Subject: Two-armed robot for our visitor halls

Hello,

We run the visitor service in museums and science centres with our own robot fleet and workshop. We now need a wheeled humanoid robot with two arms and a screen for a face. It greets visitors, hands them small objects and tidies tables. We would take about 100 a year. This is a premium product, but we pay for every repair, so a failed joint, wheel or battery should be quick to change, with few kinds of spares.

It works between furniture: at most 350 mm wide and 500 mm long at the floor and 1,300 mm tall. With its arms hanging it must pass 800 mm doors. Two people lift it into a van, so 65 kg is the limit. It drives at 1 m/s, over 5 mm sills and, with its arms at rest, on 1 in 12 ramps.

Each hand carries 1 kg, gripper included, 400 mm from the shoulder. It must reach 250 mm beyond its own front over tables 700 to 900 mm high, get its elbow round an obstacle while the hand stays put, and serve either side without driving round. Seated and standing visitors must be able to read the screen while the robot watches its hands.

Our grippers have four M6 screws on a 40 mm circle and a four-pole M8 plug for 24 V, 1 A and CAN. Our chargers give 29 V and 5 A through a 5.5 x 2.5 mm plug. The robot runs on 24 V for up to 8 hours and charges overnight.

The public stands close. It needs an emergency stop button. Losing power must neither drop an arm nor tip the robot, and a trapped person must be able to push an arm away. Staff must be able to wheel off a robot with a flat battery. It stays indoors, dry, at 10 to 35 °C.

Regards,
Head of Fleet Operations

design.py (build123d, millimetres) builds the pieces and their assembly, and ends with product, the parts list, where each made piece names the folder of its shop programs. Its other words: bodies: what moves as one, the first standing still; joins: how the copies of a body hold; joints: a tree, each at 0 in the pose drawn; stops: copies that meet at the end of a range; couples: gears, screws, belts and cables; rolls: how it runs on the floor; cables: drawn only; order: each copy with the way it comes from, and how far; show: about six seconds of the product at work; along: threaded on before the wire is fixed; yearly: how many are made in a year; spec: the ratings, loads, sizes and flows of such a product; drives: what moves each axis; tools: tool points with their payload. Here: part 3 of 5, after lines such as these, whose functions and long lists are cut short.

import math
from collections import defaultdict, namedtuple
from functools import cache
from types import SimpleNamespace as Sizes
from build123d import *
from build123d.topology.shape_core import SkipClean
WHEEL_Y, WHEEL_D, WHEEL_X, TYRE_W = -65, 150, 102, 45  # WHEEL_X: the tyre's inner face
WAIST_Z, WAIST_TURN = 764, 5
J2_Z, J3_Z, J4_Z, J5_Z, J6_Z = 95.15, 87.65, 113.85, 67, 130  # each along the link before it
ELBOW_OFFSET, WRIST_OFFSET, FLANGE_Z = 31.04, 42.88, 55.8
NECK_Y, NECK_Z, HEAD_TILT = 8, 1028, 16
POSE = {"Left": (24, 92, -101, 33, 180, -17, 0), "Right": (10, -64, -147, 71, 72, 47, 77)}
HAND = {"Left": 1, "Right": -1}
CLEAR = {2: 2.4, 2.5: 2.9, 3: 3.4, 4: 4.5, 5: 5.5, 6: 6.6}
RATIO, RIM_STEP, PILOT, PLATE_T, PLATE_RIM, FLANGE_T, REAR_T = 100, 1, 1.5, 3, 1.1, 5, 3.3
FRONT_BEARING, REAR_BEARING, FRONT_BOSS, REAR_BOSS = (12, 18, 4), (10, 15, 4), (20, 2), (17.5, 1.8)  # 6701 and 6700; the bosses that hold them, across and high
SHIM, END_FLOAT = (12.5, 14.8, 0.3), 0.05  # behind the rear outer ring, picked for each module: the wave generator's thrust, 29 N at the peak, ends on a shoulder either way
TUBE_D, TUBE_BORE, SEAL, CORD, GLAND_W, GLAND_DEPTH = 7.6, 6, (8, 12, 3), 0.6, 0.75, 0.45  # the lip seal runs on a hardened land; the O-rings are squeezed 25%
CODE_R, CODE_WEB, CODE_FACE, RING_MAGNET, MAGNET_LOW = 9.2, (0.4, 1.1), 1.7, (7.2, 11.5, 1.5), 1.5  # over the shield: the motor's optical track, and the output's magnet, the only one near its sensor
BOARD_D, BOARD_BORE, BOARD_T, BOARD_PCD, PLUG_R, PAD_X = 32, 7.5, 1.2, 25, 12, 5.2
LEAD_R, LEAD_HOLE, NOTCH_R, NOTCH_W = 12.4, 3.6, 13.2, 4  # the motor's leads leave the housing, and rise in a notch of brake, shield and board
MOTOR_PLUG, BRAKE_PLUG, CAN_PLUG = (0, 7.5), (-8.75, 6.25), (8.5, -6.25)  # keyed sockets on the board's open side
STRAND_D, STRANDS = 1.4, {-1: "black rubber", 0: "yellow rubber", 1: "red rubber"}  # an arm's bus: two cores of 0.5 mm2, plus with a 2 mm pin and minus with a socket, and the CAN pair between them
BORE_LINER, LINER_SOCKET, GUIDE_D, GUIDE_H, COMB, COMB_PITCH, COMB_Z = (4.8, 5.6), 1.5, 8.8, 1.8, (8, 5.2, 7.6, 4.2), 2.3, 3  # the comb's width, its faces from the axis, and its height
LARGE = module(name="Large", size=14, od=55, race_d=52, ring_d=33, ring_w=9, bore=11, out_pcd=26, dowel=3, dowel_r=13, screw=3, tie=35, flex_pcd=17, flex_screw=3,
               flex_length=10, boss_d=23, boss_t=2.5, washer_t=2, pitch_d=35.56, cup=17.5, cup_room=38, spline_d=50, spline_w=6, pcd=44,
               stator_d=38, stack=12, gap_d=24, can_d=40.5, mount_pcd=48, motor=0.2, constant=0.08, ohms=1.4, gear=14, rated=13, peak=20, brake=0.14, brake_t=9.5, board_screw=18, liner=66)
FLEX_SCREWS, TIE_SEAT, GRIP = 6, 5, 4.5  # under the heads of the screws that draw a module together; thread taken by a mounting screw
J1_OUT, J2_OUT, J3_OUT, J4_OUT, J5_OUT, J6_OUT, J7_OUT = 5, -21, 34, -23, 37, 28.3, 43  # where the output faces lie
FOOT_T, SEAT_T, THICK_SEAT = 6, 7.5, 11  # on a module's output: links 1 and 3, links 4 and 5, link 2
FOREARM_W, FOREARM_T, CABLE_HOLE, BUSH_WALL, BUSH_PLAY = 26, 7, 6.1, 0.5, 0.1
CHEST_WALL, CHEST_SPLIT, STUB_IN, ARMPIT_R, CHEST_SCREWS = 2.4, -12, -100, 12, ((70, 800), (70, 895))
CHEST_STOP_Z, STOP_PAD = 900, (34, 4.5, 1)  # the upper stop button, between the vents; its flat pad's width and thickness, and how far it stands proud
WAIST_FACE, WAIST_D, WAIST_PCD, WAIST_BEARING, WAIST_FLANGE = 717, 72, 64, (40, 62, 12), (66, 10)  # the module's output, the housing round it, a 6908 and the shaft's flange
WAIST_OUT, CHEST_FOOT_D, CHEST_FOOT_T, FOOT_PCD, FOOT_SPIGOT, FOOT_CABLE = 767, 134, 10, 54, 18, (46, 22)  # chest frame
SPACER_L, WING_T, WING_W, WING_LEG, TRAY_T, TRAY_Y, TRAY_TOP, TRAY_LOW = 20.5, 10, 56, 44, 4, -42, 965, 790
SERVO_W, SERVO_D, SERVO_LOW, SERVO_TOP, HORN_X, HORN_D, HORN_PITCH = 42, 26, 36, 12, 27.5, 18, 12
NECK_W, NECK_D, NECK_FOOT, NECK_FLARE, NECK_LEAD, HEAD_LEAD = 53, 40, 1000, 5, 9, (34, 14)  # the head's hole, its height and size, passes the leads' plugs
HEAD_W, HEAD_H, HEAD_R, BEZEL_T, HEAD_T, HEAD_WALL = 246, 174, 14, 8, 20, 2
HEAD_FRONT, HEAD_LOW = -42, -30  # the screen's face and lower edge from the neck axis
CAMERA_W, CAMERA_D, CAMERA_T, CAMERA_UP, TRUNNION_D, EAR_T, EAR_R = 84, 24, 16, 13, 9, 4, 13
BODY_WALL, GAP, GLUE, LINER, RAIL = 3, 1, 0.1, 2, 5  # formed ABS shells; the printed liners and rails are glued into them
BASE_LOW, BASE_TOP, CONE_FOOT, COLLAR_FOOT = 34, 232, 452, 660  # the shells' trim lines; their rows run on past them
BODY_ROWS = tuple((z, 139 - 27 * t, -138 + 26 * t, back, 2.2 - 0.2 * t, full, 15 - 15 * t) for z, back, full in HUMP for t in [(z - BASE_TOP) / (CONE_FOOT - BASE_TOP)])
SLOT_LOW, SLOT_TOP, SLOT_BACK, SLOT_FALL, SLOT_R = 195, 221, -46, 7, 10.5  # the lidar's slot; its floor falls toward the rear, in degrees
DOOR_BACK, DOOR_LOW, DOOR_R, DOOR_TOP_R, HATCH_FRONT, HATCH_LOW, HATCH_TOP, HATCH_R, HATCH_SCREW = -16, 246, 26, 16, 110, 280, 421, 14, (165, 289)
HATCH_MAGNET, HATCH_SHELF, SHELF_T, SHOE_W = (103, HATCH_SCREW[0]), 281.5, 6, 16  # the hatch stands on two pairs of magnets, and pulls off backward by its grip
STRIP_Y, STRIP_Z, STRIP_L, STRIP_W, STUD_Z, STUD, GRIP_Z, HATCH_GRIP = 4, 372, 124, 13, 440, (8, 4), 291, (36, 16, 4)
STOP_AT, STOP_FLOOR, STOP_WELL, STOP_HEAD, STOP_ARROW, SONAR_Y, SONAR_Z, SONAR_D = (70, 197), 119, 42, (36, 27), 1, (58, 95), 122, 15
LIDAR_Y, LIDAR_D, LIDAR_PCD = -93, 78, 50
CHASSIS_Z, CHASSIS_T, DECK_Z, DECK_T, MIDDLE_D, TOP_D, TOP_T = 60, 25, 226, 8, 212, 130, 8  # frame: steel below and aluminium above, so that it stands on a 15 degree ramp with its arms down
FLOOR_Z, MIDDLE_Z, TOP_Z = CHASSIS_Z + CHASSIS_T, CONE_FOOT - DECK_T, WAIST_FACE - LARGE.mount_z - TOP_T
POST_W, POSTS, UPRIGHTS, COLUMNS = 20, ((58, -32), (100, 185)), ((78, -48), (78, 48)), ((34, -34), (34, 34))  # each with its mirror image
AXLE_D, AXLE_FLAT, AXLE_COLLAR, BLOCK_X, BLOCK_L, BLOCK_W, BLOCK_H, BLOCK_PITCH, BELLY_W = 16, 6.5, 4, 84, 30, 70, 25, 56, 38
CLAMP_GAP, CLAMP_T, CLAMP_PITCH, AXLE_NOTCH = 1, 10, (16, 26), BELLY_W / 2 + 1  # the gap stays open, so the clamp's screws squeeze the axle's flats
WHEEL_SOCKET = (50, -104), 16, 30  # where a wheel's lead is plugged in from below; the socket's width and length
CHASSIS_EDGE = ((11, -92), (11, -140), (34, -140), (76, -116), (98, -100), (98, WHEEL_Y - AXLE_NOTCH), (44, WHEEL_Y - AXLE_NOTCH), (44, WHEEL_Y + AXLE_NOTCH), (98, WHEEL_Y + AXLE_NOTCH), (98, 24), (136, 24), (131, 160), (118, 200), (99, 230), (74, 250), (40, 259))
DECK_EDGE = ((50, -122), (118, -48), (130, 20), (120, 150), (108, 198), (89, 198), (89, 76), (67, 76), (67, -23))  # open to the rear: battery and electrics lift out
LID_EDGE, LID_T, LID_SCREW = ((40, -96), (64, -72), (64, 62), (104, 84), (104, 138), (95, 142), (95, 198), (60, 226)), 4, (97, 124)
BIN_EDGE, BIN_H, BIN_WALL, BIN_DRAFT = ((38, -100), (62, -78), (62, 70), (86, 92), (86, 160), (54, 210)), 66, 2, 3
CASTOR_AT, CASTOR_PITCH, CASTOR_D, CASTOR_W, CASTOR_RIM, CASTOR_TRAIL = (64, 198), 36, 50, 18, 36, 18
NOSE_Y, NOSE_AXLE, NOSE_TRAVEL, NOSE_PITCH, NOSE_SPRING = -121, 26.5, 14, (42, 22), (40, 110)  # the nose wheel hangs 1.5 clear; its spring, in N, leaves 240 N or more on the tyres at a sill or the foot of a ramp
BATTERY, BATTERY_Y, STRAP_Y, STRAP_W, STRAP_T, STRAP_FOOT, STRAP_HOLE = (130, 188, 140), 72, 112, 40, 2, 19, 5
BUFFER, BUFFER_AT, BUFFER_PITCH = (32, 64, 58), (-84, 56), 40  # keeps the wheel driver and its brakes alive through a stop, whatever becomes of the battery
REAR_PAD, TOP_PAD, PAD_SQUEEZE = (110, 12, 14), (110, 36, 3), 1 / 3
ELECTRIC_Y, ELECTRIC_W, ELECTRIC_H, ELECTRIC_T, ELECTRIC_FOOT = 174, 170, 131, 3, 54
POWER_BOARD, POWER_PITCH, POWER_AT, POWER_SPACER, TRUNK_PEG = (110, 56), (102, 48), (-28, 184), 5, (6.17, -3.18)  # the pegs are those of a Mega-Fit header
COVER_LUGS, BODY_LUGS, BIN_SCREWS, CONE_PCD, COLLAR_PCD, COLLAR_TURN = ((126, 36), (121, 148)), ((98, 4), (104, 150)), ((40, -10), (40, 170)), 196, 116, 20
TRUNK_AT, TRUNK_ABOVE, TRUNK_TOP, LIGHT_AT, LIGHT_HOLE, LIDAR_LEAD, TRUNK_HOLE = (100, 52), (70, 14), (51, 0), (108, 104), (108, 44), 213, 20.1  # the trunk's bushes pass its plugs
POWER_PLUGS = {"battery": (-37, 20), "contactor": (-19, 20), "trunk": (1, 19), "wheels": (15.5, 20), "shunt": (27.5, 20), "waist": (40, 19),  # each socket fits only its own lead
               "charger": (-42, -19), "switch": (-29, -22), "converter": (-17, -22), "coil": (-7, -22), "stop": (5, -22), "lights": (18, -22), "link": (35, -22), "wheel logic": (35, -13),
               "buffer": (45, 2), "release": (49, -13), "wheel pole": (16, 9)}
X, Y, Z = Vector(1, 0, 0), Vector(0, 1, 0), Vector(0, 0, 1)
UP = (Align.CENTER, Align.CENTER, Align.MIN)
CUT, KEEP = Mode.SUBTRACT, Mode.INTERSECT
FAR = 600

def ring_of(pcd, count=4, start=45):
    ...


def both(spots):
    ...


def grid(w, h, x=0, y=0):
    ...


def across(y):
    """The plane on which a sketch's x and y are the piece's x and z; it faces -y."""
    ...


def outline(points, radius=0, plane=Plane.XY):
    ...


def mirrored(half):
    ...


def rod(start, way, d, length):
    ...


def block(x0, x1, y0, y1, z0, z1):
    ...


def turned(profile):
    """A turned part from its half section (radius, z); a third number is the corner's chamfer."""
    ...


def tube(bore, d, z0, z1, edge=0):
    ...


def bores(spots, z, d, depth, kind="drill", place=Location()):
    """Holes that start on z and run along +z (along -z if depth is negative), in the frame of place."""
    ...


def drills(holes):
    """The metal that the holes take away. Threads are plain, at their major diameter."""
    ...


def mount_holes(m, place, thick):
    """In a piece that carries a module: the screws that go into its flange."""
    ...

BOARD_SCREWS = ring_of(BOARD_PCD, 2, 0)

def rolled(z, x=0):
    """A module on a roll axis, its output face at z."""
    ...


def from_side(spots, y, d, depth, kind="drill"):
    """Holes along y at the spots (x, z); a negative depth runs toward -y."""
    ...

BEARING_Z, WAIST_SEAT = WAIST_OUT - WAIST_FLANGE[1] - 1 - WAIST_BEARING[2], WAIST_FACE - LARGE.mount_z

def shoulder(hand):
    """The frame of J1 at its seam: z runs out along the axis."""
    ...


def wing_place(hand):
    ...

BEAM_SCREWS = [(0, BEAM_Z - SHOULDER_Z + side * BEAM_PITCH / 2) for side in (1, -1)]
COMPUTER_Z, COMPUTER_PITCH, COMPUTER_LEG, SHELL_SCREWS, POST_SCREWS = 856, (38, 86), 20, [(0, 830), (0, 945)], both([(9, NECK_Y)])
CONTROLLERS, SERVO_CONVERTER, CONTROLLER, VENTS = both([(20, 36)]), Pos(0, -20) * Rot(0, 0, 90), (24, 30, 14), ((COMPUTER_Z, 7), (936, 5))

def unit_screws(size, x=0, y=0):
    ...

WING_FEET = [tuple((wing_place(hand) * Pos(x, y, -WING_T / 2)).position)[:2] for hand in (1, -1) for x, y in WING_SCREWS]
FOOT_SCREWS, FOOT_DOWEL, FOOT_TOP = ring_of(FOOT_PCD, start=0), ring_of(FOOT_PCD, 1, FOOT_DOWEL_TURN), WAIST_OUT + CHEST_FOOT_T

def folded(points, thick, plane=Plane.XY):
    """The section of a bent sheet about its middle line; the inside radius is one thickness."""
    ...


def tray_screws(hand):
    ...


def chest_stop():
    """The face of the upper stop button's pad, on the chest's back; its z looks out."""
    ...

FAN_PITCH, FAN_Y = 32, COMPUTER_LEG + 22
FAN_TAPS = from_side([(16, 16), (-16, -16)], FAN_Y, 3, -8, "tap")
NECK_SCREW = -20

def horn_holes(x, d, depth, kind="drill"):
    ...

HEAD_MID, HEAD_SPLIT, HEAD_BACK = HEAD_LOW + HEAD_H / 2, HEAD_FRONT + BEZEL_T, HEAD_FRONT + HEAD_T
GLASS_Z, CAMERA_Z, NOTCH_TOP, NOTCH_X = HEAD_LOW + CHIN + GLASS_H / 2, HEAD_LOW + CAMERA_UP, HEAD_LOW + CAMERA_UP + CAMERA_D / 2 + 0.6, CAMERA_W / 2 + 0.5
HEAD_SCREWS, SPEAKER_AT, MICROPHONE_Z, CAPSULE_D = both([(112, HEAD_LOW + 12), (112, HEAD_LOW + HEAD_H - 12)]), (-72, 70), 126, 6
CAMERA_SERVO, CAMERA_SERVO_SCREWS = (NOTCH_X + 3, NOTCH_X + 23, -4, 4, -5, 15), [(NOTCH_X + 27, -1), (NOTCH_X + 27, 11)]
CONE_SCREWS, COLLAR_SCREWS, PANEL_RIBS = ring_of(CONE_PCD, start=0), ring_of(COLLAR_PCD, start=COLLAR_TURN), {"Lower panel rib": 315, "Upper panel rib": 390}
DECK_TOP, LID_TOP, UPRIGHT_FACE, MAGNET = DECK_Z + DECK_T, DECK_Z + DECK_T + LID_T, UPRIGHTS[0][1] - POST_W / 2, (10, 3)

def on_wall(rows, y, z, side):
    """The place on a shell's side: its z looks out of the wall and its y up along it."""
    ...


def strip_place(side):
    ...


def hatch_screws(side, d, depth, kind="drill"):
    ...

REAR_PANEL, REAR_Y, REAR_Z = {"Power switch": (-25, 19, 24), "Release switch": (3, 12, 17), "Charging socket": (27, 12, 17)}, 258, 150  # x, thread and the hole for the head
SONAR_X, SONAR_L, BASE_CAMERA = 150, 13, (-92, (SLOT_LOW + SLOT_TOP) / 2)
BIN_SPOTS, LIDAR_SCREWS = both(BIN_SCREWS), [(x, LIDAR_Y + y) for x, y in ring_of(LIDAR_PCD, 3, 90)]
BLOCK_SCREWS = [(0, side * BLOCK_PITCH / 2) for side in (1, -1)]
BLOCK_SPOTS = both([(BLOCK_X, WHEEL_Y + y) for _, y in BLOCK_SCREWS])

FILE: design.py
CASTOR_SPOTS, NOSE_SPOTS = both(grid(CASTOR_PITCH, CASTOR_PITCH, *CASTOR_AT)), grid(*NOSE_PITCH, 0, NOSE_Y)
STRAP_X, STRAP_TOP = (BATTERY[0] + 1 + STRAP_T) / 2, FLOOR_Z + BATTERY[2] + TOP_PAD[2] * (1 - PAD_SQUEEZE) + STRAP_T / 2
STRAP_SPOTS, ELECTRIC_SPOTS = both([(STRAP_X + STRAP_T / 2 + STRAP_FOOT - 7, STRAP_Y)]), both([(64, ELECTRIC_Y + ELECTRIC_FOOT - 7)])
WHEEL_DRIVER, DRIVER_AT, DRIVER_PITCH, SHUNT, SHUNT_AT = (76, 46, 26), (0, -55), 56, (26, 50, 30), Pos(0, 243) * Rot(0, 0, 90)
DRIVER_TAPS = bores(both([(DRIVER_PITCH / 2, 0)]), 0, 4, 7, "tap")
UNITS = {"Contactor": ((40, 36, 38), (56, 184)), "Converter": ((56, 34, 22), (48, 121)), "Base computer": ((80, 42, 28), (-36, 121))}  # size and place on the electrical plate
BUFFER_TAPS = bores(ring_of(BUFFER_PITCH, 2, 90), 0, 4, 7, "tap")
POWER_SPOTS, DRIVER_SPOTS, BUFFER_SPOTS = grid(*POWER_PITCH, *POWER_AT), both([(DRIVER_PITCH / 2, DRIVER_AT[1])]), [(BUFFER_AT[0], BUFFER_AT[1] + h.at.Y) for h in BUFFER_TAPS]
PLATES = {
    "Chassis plate": Sizes(z=CHASSIS_Z, thick=CHASSIS_T, edge=CHASSIS_EDGE, cuts=[], holes=bores(both(POSTS), CHASSIS_Z, CLEAR[6], CHASSIS_T) + bores(both(COVER_LUGS), CHASSIS_Z, CLEAR[4], CHASSIS_T)
                           + bores(BLOCK_SPOTS, FLOOR_Z, 6, -12, "blind tap") + bores(CASTOR_SPOTS + NOSE_SPOTS, CHASSIS_Z, 4, 9, "blind tap") + bores(STRAP_SPOTS + ELECTRIC_SPOTS, FLOOR_Z, 4, -9, "blind tap")
                           + bores(DRIVER_SPOTS + BUFFER_SPOTS, CHASSIS_Z, CLEAR[4], CHASSIS_T) + bores(unit_screws(SHUNT), FLOOR_Z, 3, -7, "blind tap", SHUNT_AT) + bores(both([LIGHT_HOLE]), CHASSIS_Z, CABLE_HOLE, CHASSIS_T)
                           + bores(both([WHEEL_SOCKET[0]]), CHASSIS_Z, WHEEL_SOCKET[1] + GLUE, CHASSIS_T)),
    "Deck plate": Sizes(z=DECK_Z, thick=DECK_T, edge=DECK_EDGE, cuts=[], holes=bores([TRUNK_AT], DECK_Z, TRUNK_HOLE, DECK_T) + bores(both(POSTS), DECK_TOP, 6, -DECK_T, "sunk") + bores(both(UPRIGHTS), DECK_Z, 6, DECK_T, "sunk")
                        + bores(LIDAR_SCREWS, DECK_TOP, 3, -DECK_T, "sunk") + bores(both([*BODY_LUGS, LID_SCREW]), DECK_Z, 4, DECK_T, "tap")),
    "Deck lid": Sizes(z=DECK_TOP, thick=LID_T, edge=LID_EDGE, cuts=[], holes=bores(both([LID_SCREW]), DECK_TOP, CLEAR[4], LID_T) + bores(BIN_SPOTS, DECK_TOP, 4, LID_T, "tap")),
    "Middle plate": Sizes(z=MIDDLE_Z, thick=DECK_T, edge=MIDDLE_D, cuts=[(0, 0, 50)], holes=bores([TRUNK_ABOVE], MIDDLE_Z, TRUNK_HOLE, DECK_T) + bores(both(UPRIGHTS), CONE_FOOT, 6, -DECK_T, "sunk") + bores(both(COLUMNS), MIDDLE_Z, CLEAR[6], DECK_T)
                          + bores(CONE_SCREWS, MIDDLE_Z, CLEAR[4], DECK_T)),
    "Top plate": Sizes(z=TOP_Z, thick=TOP_T, edge=TOP_D, cuts=[(0, 0, LARGE.can_d + 0.4)], holes=bores(both(COLUMNS), TOP_Z + TOP_T, 6, -TOP_T, "sunk") + mount_holes(LARGE, rolled(WAIST_FACE), TOP_T)
                       + bores(ring_of(WAIST_PCD, start=0), TOP_Z, CLEAR[5], TOP_T) + bores(COLLAR_SCREWS, TOP_Z, 4, TOP_T, "tap") + bores([TRUNK_TOP], TOP_Z, TRUNK_HOLE, TOP_T))}
BARS = {"Base post": DECK_Z - FLOOR_Z, "Upright": MIDDLE_Z - DECK_TOP, "Column": TOP_Z - CONE_FOOT}


def plate_face(plate):
    with BuildSketch() as face:
        if isinstance(plate.edge, int):
            Circle(plate.edge / 2)
        else:
            add(outline(mirrored(plate.edge), 5))
        for x, y, d in plate.cuts:
            with Locations((x, y)):
                Circle(d / 2, mode=CUT)
    return face.sketch

def make_plate(name):
    plate = PLATES[name]
    with BuildPart() as part:
        extrude(Pos(0, 0, plate.z) * plate_face(plate), plate.thick, Z)
        add(drills(plate.holes), mode=CUT)
    return part.part


def bar_holes(name):
    return bores([(0, 0)], 0, 6, 16, "blind tap") + bores([(0, 0)], BARS[name], 6, -16, "blind tap")


def make_bar(name):
    with BuildPart() as bar:
        Box(POST_W, POST_W, BARS[name], align=UP)
        add(drills(bar_holes(name)), mode=CUT)
    return bar.part


BLOCK_SEAT, BELLY_LOW, AXLE_SLOT, CLAMP_SCREWS = FLOOR_Z - WHEEL_D / 2, CLAMP_GAP - AXLE_FLAT, AXLE_D + 0.05, grid(*CLAMP_PITCH)
BLOCK_TOP = BELLY_LOW + BLOCK_H
AXLE_BLOCK_HOLES = bores(BLOCK_SCREWS, BLOCK_TOP, CLEAR[6], BLOCK_SEAT - BLOCK_TOP) + bores(CLAMP_SCREWS, BELLY_LOW, 5, 12, "blind tap")
AXLE_CLAMP_HOLES = bores(CLAMP_SCREWS, -AXLE_FLAT, CLEAR[5], -CLAMP_T)


def make_axle_block():
    """Its belly hangs through a notch of the chassis, and rides on the upper flat of a hub motor's axle. The wheel goes in from below, with the covers on."""
    with BuildPart() as holder:
        add(block(-BLOCK_L / 2, BLOCK_L / 2, -BLOCK_W / 2, BLOCK_W / 2, BLOCK_SEAT, BLOCK_TOP))
        add(block(-BLOCK_L / 2, BLOCK_L / 2, -BELLY_W / 2, BELLY_W / 2, BELLY_LOW, BLOCK_SEAT))
        add([block(-BLOCK_L / 2, BLOCK_L / 2, -AXLE_SLOT / 2, AXLE_SLOT / 2, BELLY_LOW, AXLE_FLAT), *drills(AXLE_BLOCK_HOLES)], mode=CUT)
    return holder.part


def make_axle_clamp():
    """Four screws draw it against the axle's lower flat. The flats carry the torque, and the shoulders at their two ends keep the axle in."""
    with BuildPart() as clamp:
        add(block(-BLOCK_L / 2, BLOCK_L / 2, -BELLY_W / 2, BELLY_W / 2, -AXLE_FLAT - CLAMP_T, -AXLE_FLAT))
        add(drills(AXLE_CLAMP_HOLES), mode=CUT)
    return clamp.part


AXLE_SEAT = [BLOCK_X - WHEEL_X + side * (BLOCK_L / 2 + 0.1) for side in (-1, 1)]
RIM_D, HUB_D, HUB_H, HUB_RING, WHEEL_PCD, AXLE_END = 120, 80, 10, 68, 100, BLOCK_X - BLOCK_L / 2 - WHEEL_X - AXLE_COLLAR
WHEEL_TAPS = bores(ring_of(WHEEL_PCD, 6, 12), TYRE_W - 3, 4, -9, "tap")


def make_hub_stator():
    r = AXLE_D / 2
    with BuildPart() as stator:
        add(turned([(0, AXLE_END), (r, AXLE_END), (r, 7), (12, 7), (12, 23), (26, 23), (26, 19), (43, 19), (43, 36), (26, 36), (26, 30), (12, 30), (12, 37.9), (r, 37.9), (r, 48), (0, 48)]))
        add([block(-20, 20, side * AXLE_FLAT, side * 20, *AXLE_SEAT) for side in (1, -1)], mode=CUT)
    return stator.part


def make_wheel_brake():
    with BuildPart() as brake:
        add(tube(24, 84, 8, 18, 0.5))
    return brake.part


def make_floor_unit(size, taps):
    """A bought electric unit that is screwed from below, so that it comes out through the battery's bay."""
    with BuildPart() as unit:
        Box(*size, align=UP)
        chamfer(unit.faces().sort_by(Axis.Z)[-1].edges(), 1)
        add(drills(taps), mode=CUT)
    return unit.part


def make_hub_rotor():
    r, face = AXLE_D / 2 + 0.03, TYRE_W - 1
    with BuildPart() as rotor:
        add(turned([(r, 1), (RIM_D / 2, 1, 1), (RIM_D / 2, face, 1), (HUB_D / 2, face), (HUB_D / 2, TYRE_W + HUB_H - 1, 2), (HUB_RING / 2 + 1, TYRE_W + HUB_H - 1), (HUB_RING / 2, TYRE_W + HUB_H), (0, TYRE_W + HUB_H),
                    (0, 48.1), (r, 48.1), (r, 38), (44, 38), (44, 6.9), (r, 6.9)]))
        add(drills(WHEEL_TAPS + bores(ring_of(WHEEL_PCD, 6, 12), face, 8, -2)), mode=CUT)
    return rotor.part


def make_tyre():
    with BuildPart() as tyre:
        add(tube(RIM_D, WHEEL_D, 0, TYRE_W))
        fillet(tyre.edges().filter_by(GeomType.CIRCLE).group_by(SortBy.RADIUS)[-1], 12)
        add([tube(WHEEL_D - 3, WHEEL_D + 1, TYRE_W / 2 + at - 0.8, TYRE_W / 2 + at + 0.8) for at in (-5, 5)], mode=CUT)
    return tyre.part


NOSE_PIN = CASTOR_W / 2 + 5


def fork(top, axle_y, axle_z, cheek):
    with BuildPart() as part:
        with BuildSketch(Plane.YZ):
            with Locations((axle_y, axle_z)):
                Circle(7)
            with Locations((0, top - 1)):
                Rectangle(26, 2)
            make_hull()
        extrude(amount=CASTOR_W / 2 + 1 + cheek, both=True)
        add(block(-CASTOR_W / 2 - 1, CASTOR_W / 2 + 1, -FAR, FAR, 0, top - 2), mode=CUT)
    return part.part


def make_castor_plate():
    with BuildPart() as plate:
        with BuildSketch(Plane.XY.offset(CHASSIS_Z)):
            RectangleRounded(48, 48, 5)
        extrude(amount=-2.5)
        add(turned([(0, CHASSIS_Z - 6), (11, CHASSIS_Z - 6), (11, CHASSIS_Z - 4.5), (9, CHASSIS_Z - 4.5), (9, CHASSIS_Z - 1), (0, CHASSIS_Z - 1)]))
        add(drills(bores(grid(CASTOR_PITCH, CASTOR_PITCH), CHASSIS_Z, CLEAR[4], -3)), mode=CUT)
    return plate.part


def make_castor_fork():
    top = CHASSIS_Z - 7.5
    with BuildPart() as part:
        add([fork(top, CASTOR_TRAIL, CASTOR_D / 2, 2.5), rod((-CASTOR_W / 2 - 2, CASTOR_TRAIL, CASTOR_D / 2), X, 6, CASTOR_W + 4)])
        with BuildSketch(*(Plane((side * (CASTOR_W / 2 + 3.5), CASTOR_TRAIL, CASTOR_D / 2), z_dir=X * side) for side in (1, -1))):  # the axle's head and nut
            RegularPolygon(5, 6, major_radius=False)
        extrude(amount=4)
        add(turned([(0, top - 1), (13, top - 1), (13, CHASSIS_Z - 2.6), (9.05, CHASSIS_Z - 2.6), (9.05, CHASSIS_Z - 4.45), (11.05, CHASSIS_Z - 4.45), (11.05, CHASSIS_Z - 6.05), (0, CHASSIS_Z - 6.05)]))
    return part.part


def make_nose_fork():
    """The axle slides in its cheeks, against the springs that they hold."""
    with BuildPart() as part:
        with BuildSketch(Plane.XY.offset(CHASSIS_Z)):
            RectangleRounded(54, 53, 10)
        extrude(amount=-2.5)
        add(fork(CHASSIS_Z - 1, 0, NOSE_AXLE, 6))
        add([block(-CASTOR_W / 2 - 1, CASTOR_W / 2 + 1, -22.5, 22.5, 0, CHASSIS_Z), block(-NOSE_PIN - 0.1, NOSE_PIN + 0.1, -3.05, 3.05, NOSE_AXLE - 3, NOSE_AXLE + NOSE_TRAVEL + 3),
             *drills(bores(grid(*NOSE_PITCH), CHASSIS_Z, CLEAR[4], -3))], mode=CUT)
    return part.part


def make_nose_axle():
    with BuildPart() as axle:
        add([rod((0, 0, -NOSE_PIN), Z, 6, 2 * NOSE_PIN), *(block(-3, 3, -3, 3, side * (CASTOR_W / 2 + 1.1), side * NOSE_PIN) for side in (1, -1))])
    return axle.part


def make_castor_tyre():
    with BuildPart() as tyre:
        add(tube(CASTOR_RIM, CASTOR_D, -CASTOR_W / 2, CASTOR_W / 2))
        fillet(tyre.edges().filter_by(GeomType.CIRCLE).group_by(SortBy.RADIUS)[-1], 6)
    return tyre.part


def make_castor_hub():
    with BuildPart() as hub:
        add(tube(6.1, CASTOR_RIM, -CASTOR_W / 2, CASTOR_W / 2))
        add([tube(14, CASTOR_RIM - 6, side * CASTOR_W / 2 - 2, side * CASTOR_W / 2 + 2) for side in (1, -1)], mode=CUT)
        add(tube(6.1, 12, -CASTOR_W / 2 - 0.9, CASTOR_W / 2 + 0.9))
    return hub.part


def make_nose_wheel():
    with BuildPart() as wheel:
        add([make_castor_tyre(), make_castor_hub()])
    return wheel.part


LIDAR_TAPS = bores(ring_of(LIDAR_PCD, 3, 90), 0, 3, -7, "tap")


def make_lidar():
    low = SLOT_LOW + 1.5 - DECK_Z
    with BuildPart() as lidar:
        add(turned([(0, low), (LIDAR_D / 2 - 1, low, 2.5), (LIDAR_D / 2 - 1, -12), (LIDAR_D / 2, -12), (LIDAR_D / 2, 0), (0, 0)]))
        add(drills(LIDAR_TAPS), mode=CUT)
    return lidar.part


STRAP_LINE = mirrored([(STRAP_X + STRAP_T / 2 + STRAP_FOOT, FLOOR_Z + STRAP_T / 2), (STRAP_X, FLOOR_Z + STRAP_T / 2), (STRAP_X, STRAP_TOP)])


def make_battery():
    with BuildPart() as battery:
        Box(*BATTERY, align=UP)
        fillet(battery.edges(), 5)
    return battery.part


def make_battery_strap():
    with BuildPart() as strap:
        extrude(folded(STRAP_LINE, STRAP_T, across(STRAP_Y)), STRAP_W / 2, both=True)
        add(drills(bores(STRAP_SPOTS, FLOOR_Z, STRAP_HOLE, STRAP_T)), mode=CUT)
    return strap.part


ELECTRIC_LINE = [(ELECTRIC_Y + ELECTRIC_FOOT, FLOOR_Z + ELECTRIC_T / 2), (ELECTRIC_Y + ELECTRIC_T / 2, FLOOR_Z + ELECTRIC_T / 2), (ELECTRIC_Y + ELECTRIC_T / 2, FLOOR_Z + ELECTRIC_H)]
ELECTRIC_TAPS = from_side(POWER_SPOTS + [p for size, at in UNITS.values() for p in unit_screws(size, *at)], ELECTRIC_Y, 3, ELECTRIC_T, "tap")


def make_electrical_plate():
    with BuildPart() as plate:
        extrude(folded(ELECTRIC_LINE, ELECTRIC_T, Plane.YZ), ELECTRIC_W / 2, both=True)
        add(drills(ELECTRIC_TAPS + bores(ELECTRIC_SPOTS, FLOOR_Z, CLEAR[4], ELECTRIC_T)), mode=CUT)
    return plate.part


def make_power_board():
    with BuildPart() as board:
        Box(*POWER_BOARD, 1.6, align=UP)
        with GridLocations(*POWER_PITCH, 2, 2):
            Hole(1.6, 4)
        with Locations(*((POWER_PLUGS["trunk"][0] + x, POWER_PLUGS["trunk"][1] + y) for x, y in both([TRUNK_PEG]))):
            Hole(1.5, 4)
    return board.part


# ================================================================ where each copy sits, what it moves with, and when it goes in
PLACES, BODIES, SCREWS = defaultdict(list), defaultdict(list, base=[]), {}
JOINS, JOINTS, STOPS, COUPLES, DRIVES, CABLES, TOOLS, ORDER = [], [], [], [], [], [], [], []
HERE = Location()


def put(name, body, place=HERE):
    PLACES[name].append(place)
    BODIES[body].append(f"{name}-{len(PLACES[name])}")
    return BODIES[body][-1]


def spot(place, *point):
    return list((place * Pos(*point)).position)


def heading(place, way):
    return [round(v, 9) for v in (place * Pos(way)).position - place.position]


def step(copies, place=HERE, way=None, travel=60):
    """One step of assembly; the way that it comes from is given in the frame of place."""
    entry = {"put": [copies] if isinstance(copies, str) else list(copies)}
    return entry if way is None else entry | {"from": heading(place, way), "travel": travel}


def group(name, steps, place, way, travel):
    return [{"group": name, "steps": steps}, step("@" + name, place, way, travel)]


def screwed(kind, d, length, body, place, holes, travel=0):
    """Screws whose heads sit where the holes begin; they are driven along the holes."""
    name = f"{kind} screw M{d}x{length}" if kind in ("Cap", "Sunk") else f"{kind} screw {d}x{length}"
    SCREWS[name] = (kind, d, length)
    return step([put(name, body, place * Plane(h.at, z_dir=-h.way).location) for h in holes], place, -holes[0].way, travel or length + 4)


def each_screwed(kind, d, length, body, place, holes):
    return [screwed(kind, d, length, body, place, [h]) for h in holes]


def toward(spots, z, sign, place=HERE):
    """Seats for screws on z, driven along sign times z."""
    return bores(spots, z, 0, sign, place=place)


def hinge(name, on, moves, place, axis, limits=None, **more):
    JOINTS.append({"name": name, "type": "hinge", "on": on, "moves": moves, "at": spot(place, 0, 0, 0), "axis": heading(place, axis), **({"range": limits} if limits else {}), **more})


def along(body, place, *points):
    """Points on a cable's way: (x, y, z), or (x, y, z, direction)."""
    return [[body, spot(place, x, y, z), *(heading(place, Vector(v).normalized()) for v in way)] for x, y, z, *way in points]


def cable(d, finish, *stretches):
    CABLES.append({"d": d, "finish": finish, "through": [point for stretch in stretches for point in stretch]})


def joint_module(m, name, case_body, case, output_body, output, way, lined=True):
    """One module, built aside. case and output are its frame on the body that carries it and on the body that it turns; way is the axis, in that frame, about which the output counts up.
    Its bore is lined if the bus passes through it."""
    motor, size = name + " rotor", m.name
    fixed = lambda piece, z=0: put(piece, case_body, case * Pos(0, 0, z))
    fast = lambda piece, z=0: put(piece, motor, case * Pos(0, 0, z))
    slow = lambda piece, z=0: put(piece, output_body, output * Pos(0, 0, z))
    housing, stator, plate, shaft, rotor = fixed(f"{size} motor housing"), fixed(f"{size} stator"), fixed(f"{size} bearing plate"), fast(f"{size} motor shaft"), fast(f"{size} rotor")
    front = [place(f"Front bearing {ring} ring", m.front_z) for place, ring in ((fast, "inner"), (fixed, "outer"))]
    rear = [place(f"Rear bearing {ring} ring", m.rear_z) for place, ring in ((fast, "inner"), (fixed, "outer"))]
    shim = fixed("Bearing shim", m.rear_z + REAR_BEARING[2] + END_FLOAT)
    cam, seal, spline, flex, hollow = fast(f"{size} wave generator"), fast("Lip seal", m.seal_z), fixed(f"{size} circular spline"), slow(f"{size} flexspline"), slow(f"{size} output shaft")
    races, gear_housing, dowel = [slow(f"{size} inner race"), fixed(f"{size} outer race")], fixed(f"{size} gear housing"), put(f"{size} dowel", output_body, output * Pos(0, m.dowel_r, -4))
    o_rings = [fixed(f"{size} O ring", m.spline_z - GLAND_DEPTH / 2), fixed(f"{size} O ring", m.plate_z + GLAND_DEPTH / 2)]
    hub, brake, shield = fast(f"{size} brake hub", m.brake_z), [fixed(f"{size} brake body", m.brake_z), fast(f"{size} brake disc", m.brake_z)], fixed("Magnetic shield", m.brake_z + m.brake_t)
    code, magnet, board = fast("Code disc", m.code_z), slow("Output magnet", m.code_z + MAGNET_LOW), fixed("Drive board", m.board_z)
    spacers = [put("Board spacer", case_body, case * Pos(x, y, m.code_z)) for x, y in BOARD_SCREWS]
    bush = put("Lead bush", case_body, case * Pos(0, LEAD_R, m.rear_z))
    JOINS.extend([*([piece, shaft, "glue"] for piece in (rotor, cam, hub, code)), [stator, housing, "glue"], [bush, housing, "glue"], [magnet, hollow, "glue"],  # the magnet with a compound that lets go at 100 C
                  [front[0], shaft, "press"], [rear[0], shaft, "press"], [seal, cam, "press"], [dowel, races[0], "press"]])
    hinge(motor, case_body, motor, case, way)
    COUPLES.append({"follows": motor, "drive": name, "ratio": -RATIO, "between": [cam, flex], "unit": True})
    DRIVES.append({"joint": name, "by": [stator, rotor], "rated": m.rated, "peak": m.peak, "speed": 120, "brake": True})
    top, (x, y) = m.board_z + BOARD_T, BRAKE_PLUG
    cable(2.2, "red plastic", along(case_body, case, (0, LEAD_R, m.rear_z - 0.5, Z), (0, LEAD_R, m.brake_z, Z), (0, NOTCH_R + 1, top - 1.5, Z), (0, MOTOR_PLUG[1] + 3, top + 1.3, -Y)))  # the three phases and the winding's thermistor
    cable(1, "blue plastic", along(case_body, case, (-1.4, NOTCH_R + 2, m.brake_z + 2, Z), (-1.4, NOTCH_R + 1.8, top - 1, Z), (-3.2, 10.8, top + 1.4), (x + 2, y + 4, top + 0.9), (x, y + 2, top + 0.9, -Y)))  # the brake's pair
    ahead, behind = lambda copies, travel=45: step(copies, case, -Z, travel), lambda copies, travel=30: step(copies, case, Z, travel)
    lining = []
    if lined:
        guide, liner = fixed("Cable guide", top), fixed(f"{size} bore liner", m.board_z + LINER_SOCKET - m.liner)
        JOINS.extend([[guide, board, "glue"], [liner, guide, "glue"]])
        lining = group(name + " liner", [step(guide), ahead(liner, 10)], case, Z, 75)
    return [step(housing), behind(bush), ahead(stator), ahead(shim), *group(motor, [step(shaft), ahead(rotor), behind(rear), ahead(front)], case, -Z, 50), ahead(plate), ahead(cam), ahead(seal),
            ahead(o_rings[1]), ahead(spline), ahead(o_rings[0]), ahead(gear_housing),
            *group(name + " output", [step(races), behind(flex), behind(hollow, 70), screwed("Cap", m.flex_screw, m.flex_length, output_body, output, toward(ring_of(m.flex_pcd, FLEX_SCREWS, 0), m.ring_w + m.boss_t + m.washer_t, -1)),
                                      ahead(dowel)], case, -Z, 75),
            screwed("Cap", m.screw, m.tie, case_body, case, toward(ring_of(m.pcd, start=0), TIE_SEAT, 1)),
            behind([hub, *brake]), behind(shield), behind(code), behind(magnet), behind(spacers), behind(board), screwed("Cap", 2, m.board_screw, case_body, case, toward(BOARD_SCREWS, top, -1)), *lining]


def mounted(m, body, case, thick, travel=0):
    return screwed("Cap", m.screw, round(thick + GRIP), body, case, toward(ring_of(m.mount_pcd), m.mount_z + thick, -1), travel)


def on_output(m, body, output, thick, count=4, travel=0):
    return screwed("Cap", m.screw, 2 * math.ceil((thick + GRIP) / 2), body, output, toward(ring_of(m.out_pcd, count), -thick, 1), travel)


def plug(m, body, case, side, strand):
    """A strand's end on the drive board: side 1 is for the lead from behind, -1 for the one through the bore."""
    x, y = (CAN_PLUG[0], CAN_PLUG[1] + 2) if (side, strand) == (1, 0) else (strand * PAD_X, side * PLUG_R)
    return along(body, case, (x, y, m.board_z + BOARD_T + 1.3))


def over_rim(m, body, case, side, strand):
    """From beside the module onto its drive board."""
    rim, top = BOARD_D / 2, m.board_z + BOARD_T
    across_board = [(strand * 4.6, side * (rim - 2), top + 1.3, Vector(0.35 * strand, -side, 0))] if strand else [(2.4, rim - 2, top + 1.3, Vector(0.3, -1, 0)), (4.8, 8, top + 2.6), (6, 1, top + 2)]
    return along(body, case, (strand * 3, side * (rim + 2.3), top - 3, Z), *across_board) + plug(m, body, case, side, strand)


def through(m, case_body, case, output_body, output, strand):
    """From the drive board through the guide's comb and down the liner, over whose length the strands twist."""
    x, top = strand * (STRAND_D + 0.05), m.board_z + BOARD_T
    comb = [(strand * COMB_PITCH, -y, top + COMB_Z, Y) for y in (COMB[2], COMB[1])]
    return plug(m, case_body, case, -1, strand) + along(case_body, case, *comb, (x, 0, top - BOARD_T, -Z)) + along(output_body, output, (x, 0, m.ring_w - 4, -Z))


def stranded(way, strand):
    """One of the three strands that lie round a way."""
    points, aside, moved = [Vector(at) for _, at, *_ in way], Z, []
    for k, (body, _, *given) in enumerate(way):
        ahead = (Vector(given[0]) if given else points[min(k + 1, len(way) - 1)] - points[max(k - 1, 0)]).normalized()
        aside = Plane((0, 0, 0), z_dir=ahead).x_dir.rotate(Axis((0, 0, 0), ahead), 120 * strand) if not k else (aside - ahead * aside.dot(ahead)).normalized()
        moved.append([body, list(points[k] + aside * 0.6 * STRAND_D), *given])
    return moved


def backward(points):
    return [[body, at, *([-v for v in way] for way in ways)] for body, at, *ways in reversed(points)]


def bonded(name, shell, place, moves):
    """Glues a piece of the base to a shell or plate; moves lead from its place outward."""
    piece = put(name, "base", place)
    JOINS.append([piece, shell, "glue"])
    return {"put": [piece], "path": [list(move) for move in moves]}


def lugged(name, travel, turn=0):
    """A round shell with its four lugs, which go in from below."""
    shell = put(name, "base")
    return group(name.lower(), [step(shell), *(bonded(f"{name} lug", shell, Rot(0, 0, turn + 90 * k), (-Z * 90,)) for k in range(4))], HERE, Z, travel)


def bushed(name, body, place, seats):
    """A bracket, built aside with its cable bushes; each of them lies along its seat's z, and comes from there."""
    bracket = put(name, body, place)
    bushes = [(put(bush, body, place * seat), place * seat) for bush, seat in seats]
    JOINS.extend([bush, bracket, "glue"] for bush, _ in bushes)
    return {"group": f"{body} bracket", "steps": [step(bracket), *(step(bush, seat, Z, 16) for bush, seat in bushes)]}


def facing(at, way):
    return Plane(Vector(at), z_dir=way).location


# ---------------------------------------------------------------- base
def build_base():
    chassis = put("Chassis plate", "base")
    ORDER.extend([step(chassis), *(bonded("Chassis bush", chassis, Pos(x, y, CHASSIS_Z), (Z * 30,)) for x, y in both([LIGHT_HOLE])),
                  *(bonded("Wheel socket", chassis, facing((x, y, CHASSIS_Z), -Z), (-Z * 40,)) for x, y in both([WHEEL_SOCKET[0]]))])
    for hand, side in HAND.items():
        swivel, wheel, at = f"{hand.lower()} castor", f"{hand.lower()} castor wheel", Pos(side * CASTOR_AT[0], CASTOR_AT[1], 0)
        axle = at * Pos(0, CASTOR_TRAIL, CASTOR_D / 2) * Rot(0, 90, 0)
        ORDER.append(step([put("Castor plate", "base", at), put("Castor fork", swivel, at), put("Castor hub", wheel, axle), put("Castor wheel", wheel, axle)], HERE, -Z))
        hinge(swivel, "base", swivel, at * Pos(0, 0, CHASSIS_Z - 4), Z)
        hinge(wheel, swivel, wheel, axle, Z)
    nose = Pos(0, NOSE_Y, NOSE_AXLE) * Rot(0, 90, 0)
    sprung = [put("Nose fork", "base", Pos(0, NOSE_Y, 0)), put("Nose axle", "nose axle", nose), put("Nose wheel", "nose wheel", nose)]
    ORDER.append(step(sprung, HERE, -Z))
    JOINTS.append({"name": "nose spring", "type": "slide", "on": "base", "moves": "nose axle", "at": [0, NOSE_Y, NOSE_AXLE], "axis": [0, 0, 1], "range": [0, NOSE_TRAVEL]})
    STOPS.extend({"joint": "nose spring", "at": end, "between": sprung[1::-1]} for end in (0, NOSE_TRAVEL))
    hinge("nose wheel", "nose axle", "nose wheel", nose, Z)
    ORDER.append(screwed("Cap", 4, 10, "base", HERE, toward(CASTOR_SPOTS + NOSE_SPOTS, CHASSIS_Z - 2.5, 1)))
    for hand, side in HAND.items():
        name, hub = f"{hand.lower()} wheel", Plane((side * WHEEL_X, WHEEL_Y, WHEEL_D / 2), x_dir=Y, z_dir=X * side).location
        holder = Pos(side * BLOCK_X, WHEEL_Y, WHEEL_D / 2)
        stator, brake, rotor, tyre = put("Hub motor stator", "base", hub), put("Wheel brake", "base", hub), put("Hub motor rotor", name, hub), put("Tyre", name, hub)
        ORDER.extend([step(put("Axle block", "base", holder), HERE, Z), screwed("Cap", 6, 20, "base", holder, toward(BLOCK_SCREWS, BLOCK_TOP, -1)),
                      *group(name, [step([stator, brake, rotor, tyre]), screwed("Cap", 4, 8, name, hub, toward(ring_of(WHEEL_PCD, 6, 12), TYRE_W - 3, -1))], HERE, -Z, 100),
                      step(put("Axle clamp", "base", holder), HERE, -Z, 30), screwed("Cap", 5, 20, "base", holder, toward(CLAMP_SCREWS, -AXLE_FLAT - CLAMP_T, 1))])
        hinge(name, "base", name, hub, Z * side)
        DRIVES.append({"joint": name, "by": [stator, rotor], "rated": 6, "peak": 15, "speed": 920, "brake": True})
        cable(5, "black rubber", along("base", HERE, (side * (WHEEL_X + AXLE_END), WHEEL_Y, WHEEL_D / 2, -X * side), (side * 54, -70, 65), (side * 50, -84, 53), (side * 50, -99, 50, -Y)))  # phases, encoder and brake, to the plug under the base
        cable(5, "black rubber", along("base", HERE, (side * 50, -104, CHASSIS_Z + WHEEL_SOCKET[2], Z), (side * 50, -94, 102), (side * 47, -78, 102), (side * WHEEL_DRIVER[0] / 2, WHEEL_Y, FLOOR_Z + 12, -X * side)))  # and on to the driver
    lights = [put("Floor light", "base", Pos(side * LIGHT_AT[0], LIGHT_AT[1], CHASSIS_Z - 3)) for side in (1, -1)]
    JOINS.extend([light, chassis, "glue"] for light in lights)
    ORDER.extend([step(lights, HERE, -Z), step([put("Wheel driver", "base", Pos(*DRIVER_AT, FLOOR_Z)), put("Buffer", "base", Pos(*BUFFER_AT, FLOOR_Z))], HERE, Z),
                  screwed("Cap", 4, 30, "base", HERE, toward(DRIVER_SPOTS + BUFFER_SPOTS, CHASSIS_Z, 1)),
                  step(put("Electrical plate", "base"), HERE, Z), screwed("Cap", 4, 10, "base", HERE, toward(ELECTRIC_SPOTS, FLOOR_Z + ELECTRIC_T, -1))])
    wall = Plane((0, ELECTRIC_Y + ELECTRIC_T, 0), x_dir=-X, z_dir=Y).location  # on it, x runs to the robot's right and y up
    for name, (size, (x, z)) in UNITS.items():
        ORDER.extend([step(put(name, "base", wall * Pos(-x, z, 0)), wall, Z), screwed("Cap", 3, 5, "base", wall, toward(unit_screws(size, -x, z), 2, -1))])
    posts = [(-x, z) for x, z in POWER_SPOTS]
    ORDER.extend([step([put("Power board spacer", "base", wall * Pos(*p, 0)) for p in posts], wall, Z), step(put("Power board", "base", wall * Pos(-POWER_AT[0], POWER_AT[1], POWER_SPACER)), wall, Z),
                  screwed("Cap", 3, 10, "base", wall, toward(posts, POWER_SPACER + 1.6, -1))])
    ORDER.extend([step(put("Shunt regulator", "base", SHUNT_AT * Pos(0, 0, FLOOR_Z)), HERE, Z, 140), screwed("Cap", 3, 8, "base", SHUNT_AT, toward(unit_screws(SHUNT), FLOOR_Z + 2, -1))])
    cushion = put("Battery pad", "base", Pos(0, ELECTRIC_Y - REAR_PAD[1] / 2, FLOOR_Z + 8))  # presses the battery against the front posts
    JOINS.append([cushion, "Electrical plate-1", "glue"])
    ORDER.extend([step(cushion, HERE, -Y, 20), step([put("Base post", "base", Pos(x, y, FLOOR_Z)) for x, y in both(POSTS)], HERE, Z, 160), screwed("Cap", 6, 35, "base", HERE, toward(both(POSTS), CHASSIS_Z, 1))])

    cover, tray = put("Base cover", "base"), put("Lidar tray", "base")
    steps = [step(cover), step(tray, HERE, -Z, 210)]
    JOINS.append([tray, cover, "glue"])
    for name, way in (("Left wheel well", -X), ("Right wheel well", X), ("Stop cup", X), ("Socket panel", -Y)):
        steps.append(bonded(name, cover, HERE, (way * 25, -Z * 240)))
    steps += [bonded("Ultrasonic sensor", cover, facing((side * SONAR_X, y, SONAR_Z), -X * side), (X * side * 20,)) for side in (1, -1) for y in SONAR_Y]
    steps.append(bonded("Base camera", tray, facing((BASE_CAMERA[0], SLOT_BACK - 1, BASE_CAMERA[1]), Y), (-Y * 110,)))
    for name, place in [("Stop button", facing((-STOP_FLOOR, *STOP_AT), -X))] + [(name, facing((x, REAR_Y, REAR_Z), Y)) for name, (x, *_) in REAR_PANEL.items()]:
        steps += [step(put(name, "base", place), place, Z), step(put(name + " nut", "base", place * Pos(0, 0, -3)), place, -Z, 40)]
    ORDER.extend([*group("base cover", steps, HERE, Z, 220), screwed("Tapping", 4, 35, "base", HERE, toward(both(COVER_LUGS), CHASSIS_Z, 1))])

    body = put("Lower body", "base")
    rails = [step(body), *(bonded(f"{hand} body rail", body, HERE, (-Z * 90,)) for hand in HAND), bonded("Hatch ledge", body, HERE, (-Y * 30, -Z * 220))]
    rails += [bonded("Panel magnet", f"{hand} body rail-1", facing((side * HATCH_MAGNET[0], HATCH_MAGNET[1], HATCH_SHELF), -Z), (Z * 20,)) for hand, side in HAND.items()]
    rails += [bonded("Side strip", body, strip_place(side), (X * side * 20,)) for side in (1, -1)]
    rails.append(bonded("Side stud", body, on_wall(BODY_ROWS, STRIP_Y, STUD_Z, -1) * Pos(0, 0, 0.03), (-X * 20,)))
    deck = [step(put("Deck plate", "base")), bonded("Trunk bush", "Deck plate-1", Pos(*TRUNK_AT, DECK_Z), (Z * 20,)),
            step([put("Upright", "base", Pos(x, y, DECK_TOP)) for x, y in both(UPRIGHTS)], HERE, Z), screwed("Sunk", 6, 20, "base", HERE, toward(both(UPRIGHTS), DECK_Z, 1)),
            step(put("Lidar", "base", Pos(0, LIDAR_Y, DECK_Z)), HERE, -Z), screwed("Sunk", 3, 12, "base", HERE, toward(LIDAR_SCREWS, DECK_TOP, -1))]
    ORDER.extend([*group("deck", deck, HERE, Z, 60), screwed("Sunk", 6, 20, "base", HERE, toward(both(POSTS), DECK_TOP, -1)),
                  *group("lower body", rails, HERE, Z, 230), screwed("Cap", 4, 10, "base", HERE, toward(both(BODY_LUGS), DECK_TOP + 4, -1), 230)])
    columns = [step(put("Middle plate", "base")), bonded("Trunk bush", "Middle plate-1", Pos(*TRUNK_ABOVE, MIDDLE_Z), (Z * 20,)),
               step([put("Column", "base", Pos(x, y, CONE_FOOT)) for x, y in both(COLUMNS)], HERE, Z), screwed("Cap", 6, 20, "base", HERE, toward(both(COLUMNS), MIDDLE_Z, 1))]
    case = rolled(WAIST_FACE)
    top = [step(put("Top plate", "base")), bonded("Trunk bush", "Top plate-1", Pos(*TRUNK_TOP, TOP_Z), (Z * 20,)),
           *group("waist module", joint_module(LARGE, "waist", "base", case, "chest", CHEST * case, -Z, lined=False), HERE, Z, 60), mounted(LARGE, "base", case, TOP_T),
           step(put("Waist housing", "base"), HERE, Z), screwed("Cap", 5, 20, "base", HERE, toward(ring_of(WAIST_PCD, start=0), TOP_Z, 1))]
    shaft, dowel = put("Waist shaft", "chest", CHEST), put("Large dowel", "chest", CHEST * Pos(*FOOT_DOWEL[0], WAIST_OUT - 4))
    rings = [put(f"Waist bearing {ring} ring", body, Pos(0, 0, BEARING_Z)) for ring, body in (("inner", "chest"), ("outer", "base"))]
    JOINS.extend([[rings[0], shaft, "press"], [rings[1], "Waist housing-1", "glue"], [dowel, shaft, "press"]])
    top += [*group("waist shaft", [step(shaft), step(rings, HERE, -Z, 50), step(dowel, HERE, Z, 10)], HERE, Z, 50), on_output(LARGE, "chest", CHEST * case, SEAT_T, travel=60)]
    ORDER.extend([*group("columns", columns, HERE, Z, 40), screwed("Sunk", 6, 20, "base", HERE, toward(both(UPRIGHTS), CONE_FOOT, -1)),
                  *group("waist", top, HERE, Z, 60), screwed("Sunk", 6, 20, "base", HERE, toward(both(COLUMNS), TOP_Z + TOP_T, -1)),
                  *lugged("Cone", 330), screwed("Tapping", 4, 18, "base", HERE, toward(CONE_SCREWS, MIDDLE_Z, 1)),
                  *lugged("Collar", 120, COLLAR_TURN), screwed("Cap", 4, 10, "base", HERE, toward(COLLAR_SCREWS, TOP_Z + TOP_T + 3, -1))])
    hinge("waist", "base", "chest", Pos(0, 0, WAIST_OUT), Z, [-120 - WAIST_TURN, 120 - WAIST_TURN])

def close_base():
    """The battery goes in last, through the front, and strap and bin through the hatch; so they come out again."""
    strap, pad = put("Battery strap", "base"), put("Strap pad", "base", Pos(0, STRAP_Y, STRAP_TOP - STRAP_T / 2 - TOP_PAD[2]))
    JOINS.append([pad, strap, "glue"])
    lid = [step(put("Deck lid", "base")), step(put("Storage bin", "base"), HERE, Z), screwed("Cap", 4, 6, "base", HERE, toward(BIN_SPOTS, LID_TOP + BIN_WALL, -1))]
    ORDER.extend([{"put": [put("Battery", "base", Pos(0, BATTERY_Y, FLOOR_Z))], "path": [[0, 0, DOOR_LOW + 6 - FLOOR_Z], [0, -330, 0]]},
                  {"group": "strap", "steps": [step(strap), step(pad, HERE, -Z, 150)]}, {"put": ["@strap"], "path": [[0, 0, DECK_TOP + 6 - FLOOR_Z], [0, 80, 0], [0, 0, 60], [0, 110, 0]]},
                  {"put": screwed("Cap", 4, 8, "base", HERE, toward(STRAP_SPOTS, FLOOR_Z + STRAP_T, -1))["put"], "path": [[0, 0, 230], [0, 170, 0]]},
                  {"group": "bin", "steps": lid}, {"put": ["@bin"], "path": [[0, 0, 66], [0, 380, 0]]}, screwed("Cap", 4, 10, "base", HERE, toward(both([LID_SCREW]), LID_TOP, -1))])
    steps = [step(put("Hatch", "base")), bonded("Hatch grip", "Hatch-1", HERE, (Y * 20,))]
    for k, (hand, side) in enumerate(HAND.items(), 1):
        steps += [bonded(f"{hand} hatch shoe", "Hatch-1", HERE, (-Y * 90,)), screwed("Sunk tapping", 3, 10, "base", HERE, hatch_screws(side, 0, 1)),
                  bonded("Panel magnet", f"{hand} hatch shoe-1", Pos(side * HATCH_MAGNET[0], HATCH_MAGNET[1], HATCH_SHELF), (-Z * 20,))]
        JOINS.append([steps[-1]["put"][0], f"Panel magnet-{k}", "magnet"])
    ORDER.extend(group("hatch", steps, HERE, Y, 180))
    panel = put("Front panel", "base")
    steps = [step(panel)]
    for name, z in PANEL_RIBS.items():
        steps.append(bonded(name, panel, HERE, (Y * 130,)))
        for k, (x, _) in enumerate(both(UPRIGHTS[:1]), 1):
            steps.append(bonded("Panel magnet", f"{name}-1", facing((x, UPRIGHT_FACE, z), -Y), (Y * 50,)))
            JOINS.append([steps[-1]["put"][0], f"Upright-{k}", "magnet"])
    ORDER.extend(group("front panel", steps, HERE, -Y, 130))


# ---------------------------------------------------------------- chest and head
CHEST = Rot(0, 0, WAIST_TURN)
NECK = CHEST * Pos(0, NECK_Y, NECK_Z)
HEAD = NECK * Rot(-HEAD_TILT, 0, 0)
CHIN_AXIS = HEAD * Pos(0, HEAD_SPLIT, CAMERA_Z)


def link_frames(hand):
    """The frames of an arm: its shoulder, then links 1 to 7; and each joint's frame before it turns."""
    frames, seats = [CHEST * shoulder(HAND[hand])], [None]
    offsets = [(0, 0, 0), (0, 0, J2_Z), (0, 0, J3_Z), (ELBOW_OFFSET, 0, J4_Z), (-ELBOW_OFFSET, 0, J5_Z), (0, 0, J6_Z), (HAND[hand] * WRIST_OFFSET, 0, 0)]
    for k, (offset_, angle) in enumerate(zip(offsets, POSE[hand])):
        seats.append(frames[-1] * Pos(*offset_))
        frames.append(seats[-1] * (Rot(0, angle, 0) if k % 2 else Rot(0, 0, angle)))
    return frames, seats


def build_chest():
    foot, bush = put("Chest foot", "chest", CHEST), put("Chest bush", "chest", CHEST * Pos(*FOOT_CABLE, WAIST_OUT))
    JOINS.append([bush, foot, "glue"])
    frame = [step(foot), step(bush, CHEST, Z, 20), *(step(put("Chest wing", "chest", CHEST * wing_place(side)), CHEST, Z) for side in (1, -1)),
             screwed("Cap", 5, 20, "chest", CHEST, toward(WING_FEET, WAIST_OUT, 1)), step(put("Chest tray", "chest", CHEST), CHEST, Y, 90), *(screwed("Cap", 3, 10, "chest", CHEST, tray_screws(side)) for side in (1, -1)),
             step(put("Chest beam", "chest", CHEST), CHEST, Y), *(screwed("Cap", 5, 20, "chest", CHEST * wing_place(side), toward(BEAM_SCREWS, 0, -1)) for side in (1, -1))]
    ORDER.extend([*group("chest frame", frame, CHEST, Z, 30), screwed("Sunk", 5, 20, "chest", CHEST, toward(FOOT_SCREWS, FOOT_TOP, -1)),
                  step(put("Chest front", "chest", CHEST), CHEST, -Y, 110), screwed("Tapping", 3, 12, "chest", CHEST, from_side(SHELL_SCREWS, TRAY_Y + TRAY_T, 0, -1))])
    for hand, side in HAND.items():
        frames, seats = link_frames(hand)
        name, case = f"{hand.lower()} J1", seats[1] * rolled(J1_OUT)
        unit = joint_module(LARGE, name, "chest", case, f"{hand.lower()} link 1", frames[1] * rolled(J1_OUT), -Z)
        unit.append(step(put("Shoulder spacer", "chest", case * Pos(0, 0, LARGE.mount_z)), case, Z, 40))
        ORDER.extend([*group(name, unit, case, -Z, 90), mounted(LARGE, "chest", case, SPACER_L + WING_T)])
    servo = [put("Neck servo case", "chest", NECK), put("Neck servo horn", "head", HEAD)]
    ORDER.extend([step(put("Neck post", "chest", CHEST * Pos(0, NECK_Y, TRAY_TOP)), CHEST, Y), step(servo, CHEST, Z), screwed("Cap", 3, 35, "chest", CHEST, toward(POST_SCREWS, TRAY_TOP - TRAY_T, 1))])
    for name, place in [("Servo converter", SERVO_CONVERTER), *(("Arm controller", Pos(*at)) for at in CONTROLLERS)]:
        ORDER.extend([step(put(name, "chest", CHEST * place * Pos(0, 0, FOOT_TOP)), CHEST, Z, 30), screwed("Cap", 3, 8, "chest", CHEST * place, toward(unit_screws(CONTROLLER), FOOT_TOP + 2, -1))])
    computer = CHEST * Pos(0, TRAY_Y + TRAY_T, COMPUTER_Z)
    ORDER.extend([step(put("Computer", "chest", computer), CHEST, Y, 80), screwed("Cap", 3, 25, "chest", computer, from_side(grid(*COMPUTER_PITCH), COMPUTER_LEG + 1.6, 0, -1)),
                  step(put("Fan", "chest", computer * Pos(0, FAN_Y, 0) * Rot(-90, 0, 0)), CHEST, Y), screwed("Cap", 3, 16, "chest", computer, from_side([(h.at.X, h.at.Z) for h in FAN_TAPS], FAN_Y + 10, 0, -1))])
    neck_cover = lambda half: [step(put("Neck cover", "chest", half), half, Y, 30), screwed("Sunk", 2, 12, "chest", half, from_side([(0, NECK_SCREW)], NECK_D / 2, 0, -1))]
    ORDER.extend(neck_cover(NECK * Rot(0, 0, 180)))

    bezel, screen, back = put("Head bezel", "head", HEAD), put("Screen", "head", HEAD * Pos(0, HEAD_FRONT, GLASS_Z)), put("Head back", "head", HEAD)
    case, camera, drive = put("Camera case", "camera", CHIN_AXIS), put("Depth camera", "camera", CHIN_AXIS), [put("Camera servo case", "head", CHIN_AXIS), put("Camera servo spline", "camera", CHIN_AXIS)]
    speaker, microphones = (put(name, "head", HEAD * Pos(x, HEAD_BACK - HEAD_WALL, z) * Rot(90, 0, 0)) for name, (x, z) in (("Loudspeaker", SPEAKER_AT), ("Microphone array", (0, MICROPHONE_Z))))
    JOINS.extend([[screen, bezel, "glue"], [camera, case, "glue"], [drive[1], case, "press"], [speaker, back, "glue"], [microphones, back, "glue"]])
    head = [step(bezel), step(screen, HEAD, -Y, 20), *group("camera", [step(case), step(camera, HEAD, -Y, 20), step(drive, HEAD, X, 20)], HEAD, Y, 30),
            screwed("Tapping", 2, 6, "head", CHIN_AXIS, from_side(CAMERA_SERVO_SCREWS, 1.5, 0, -1)), *group("head back", [step(back), step([speaker, microphones], HEAD, -Y, 20)], HEAD, Y, 30),
            screwed("Tapping", 2, 8, "head", HEAD, from_side(HEAD_SCREWS, HEAD_SPLIT + 3, 0, -1))]
    ORDER.extend([*group("head", head, HEAD, -Y, 70), *each_screwed("Cap", 2.5, 8, "head", HEAD, horn_holes(HORN_X + EAR_T, 0, 0))])
    stop = CHEST * chest_stop()
    rear = [step(put("Chest back", "chest", CHEST)), step(put("Stop button", "chest", stop), stop, Z), step(put("Stop button nut", "chest", stop * Pos(0, 0, -STOP_PAD[1])), stop, -Z, 40)]
    ORDER.extend([*group("chest back", rear, CHEST, Y, 110),  # the head's leads are now laid behind the servo and plugged in
                  screwed("Tapping", 3, 12, "chest", CHEST, from_side(both(CHEST_SCREWS), CHEST_SPLIT + 4, 0, -1)), *neck_cover(NECK)])
    hinge("neck", "chest", "head", NECK, X, [HEAD_TILT - 60, HEAD_TILT - 5])
    hinge("camera", "head", "camera", CHIN_AXIS, X, [-70, 110])
    DRIVES.extend([{"joint": "neck", "by": servo, "rated": 1, "peak": 3, "speed": 180}, {"joint": "camera", "by": drive, "rated": 0.06, "peak": 0.2, "speed": 300}])
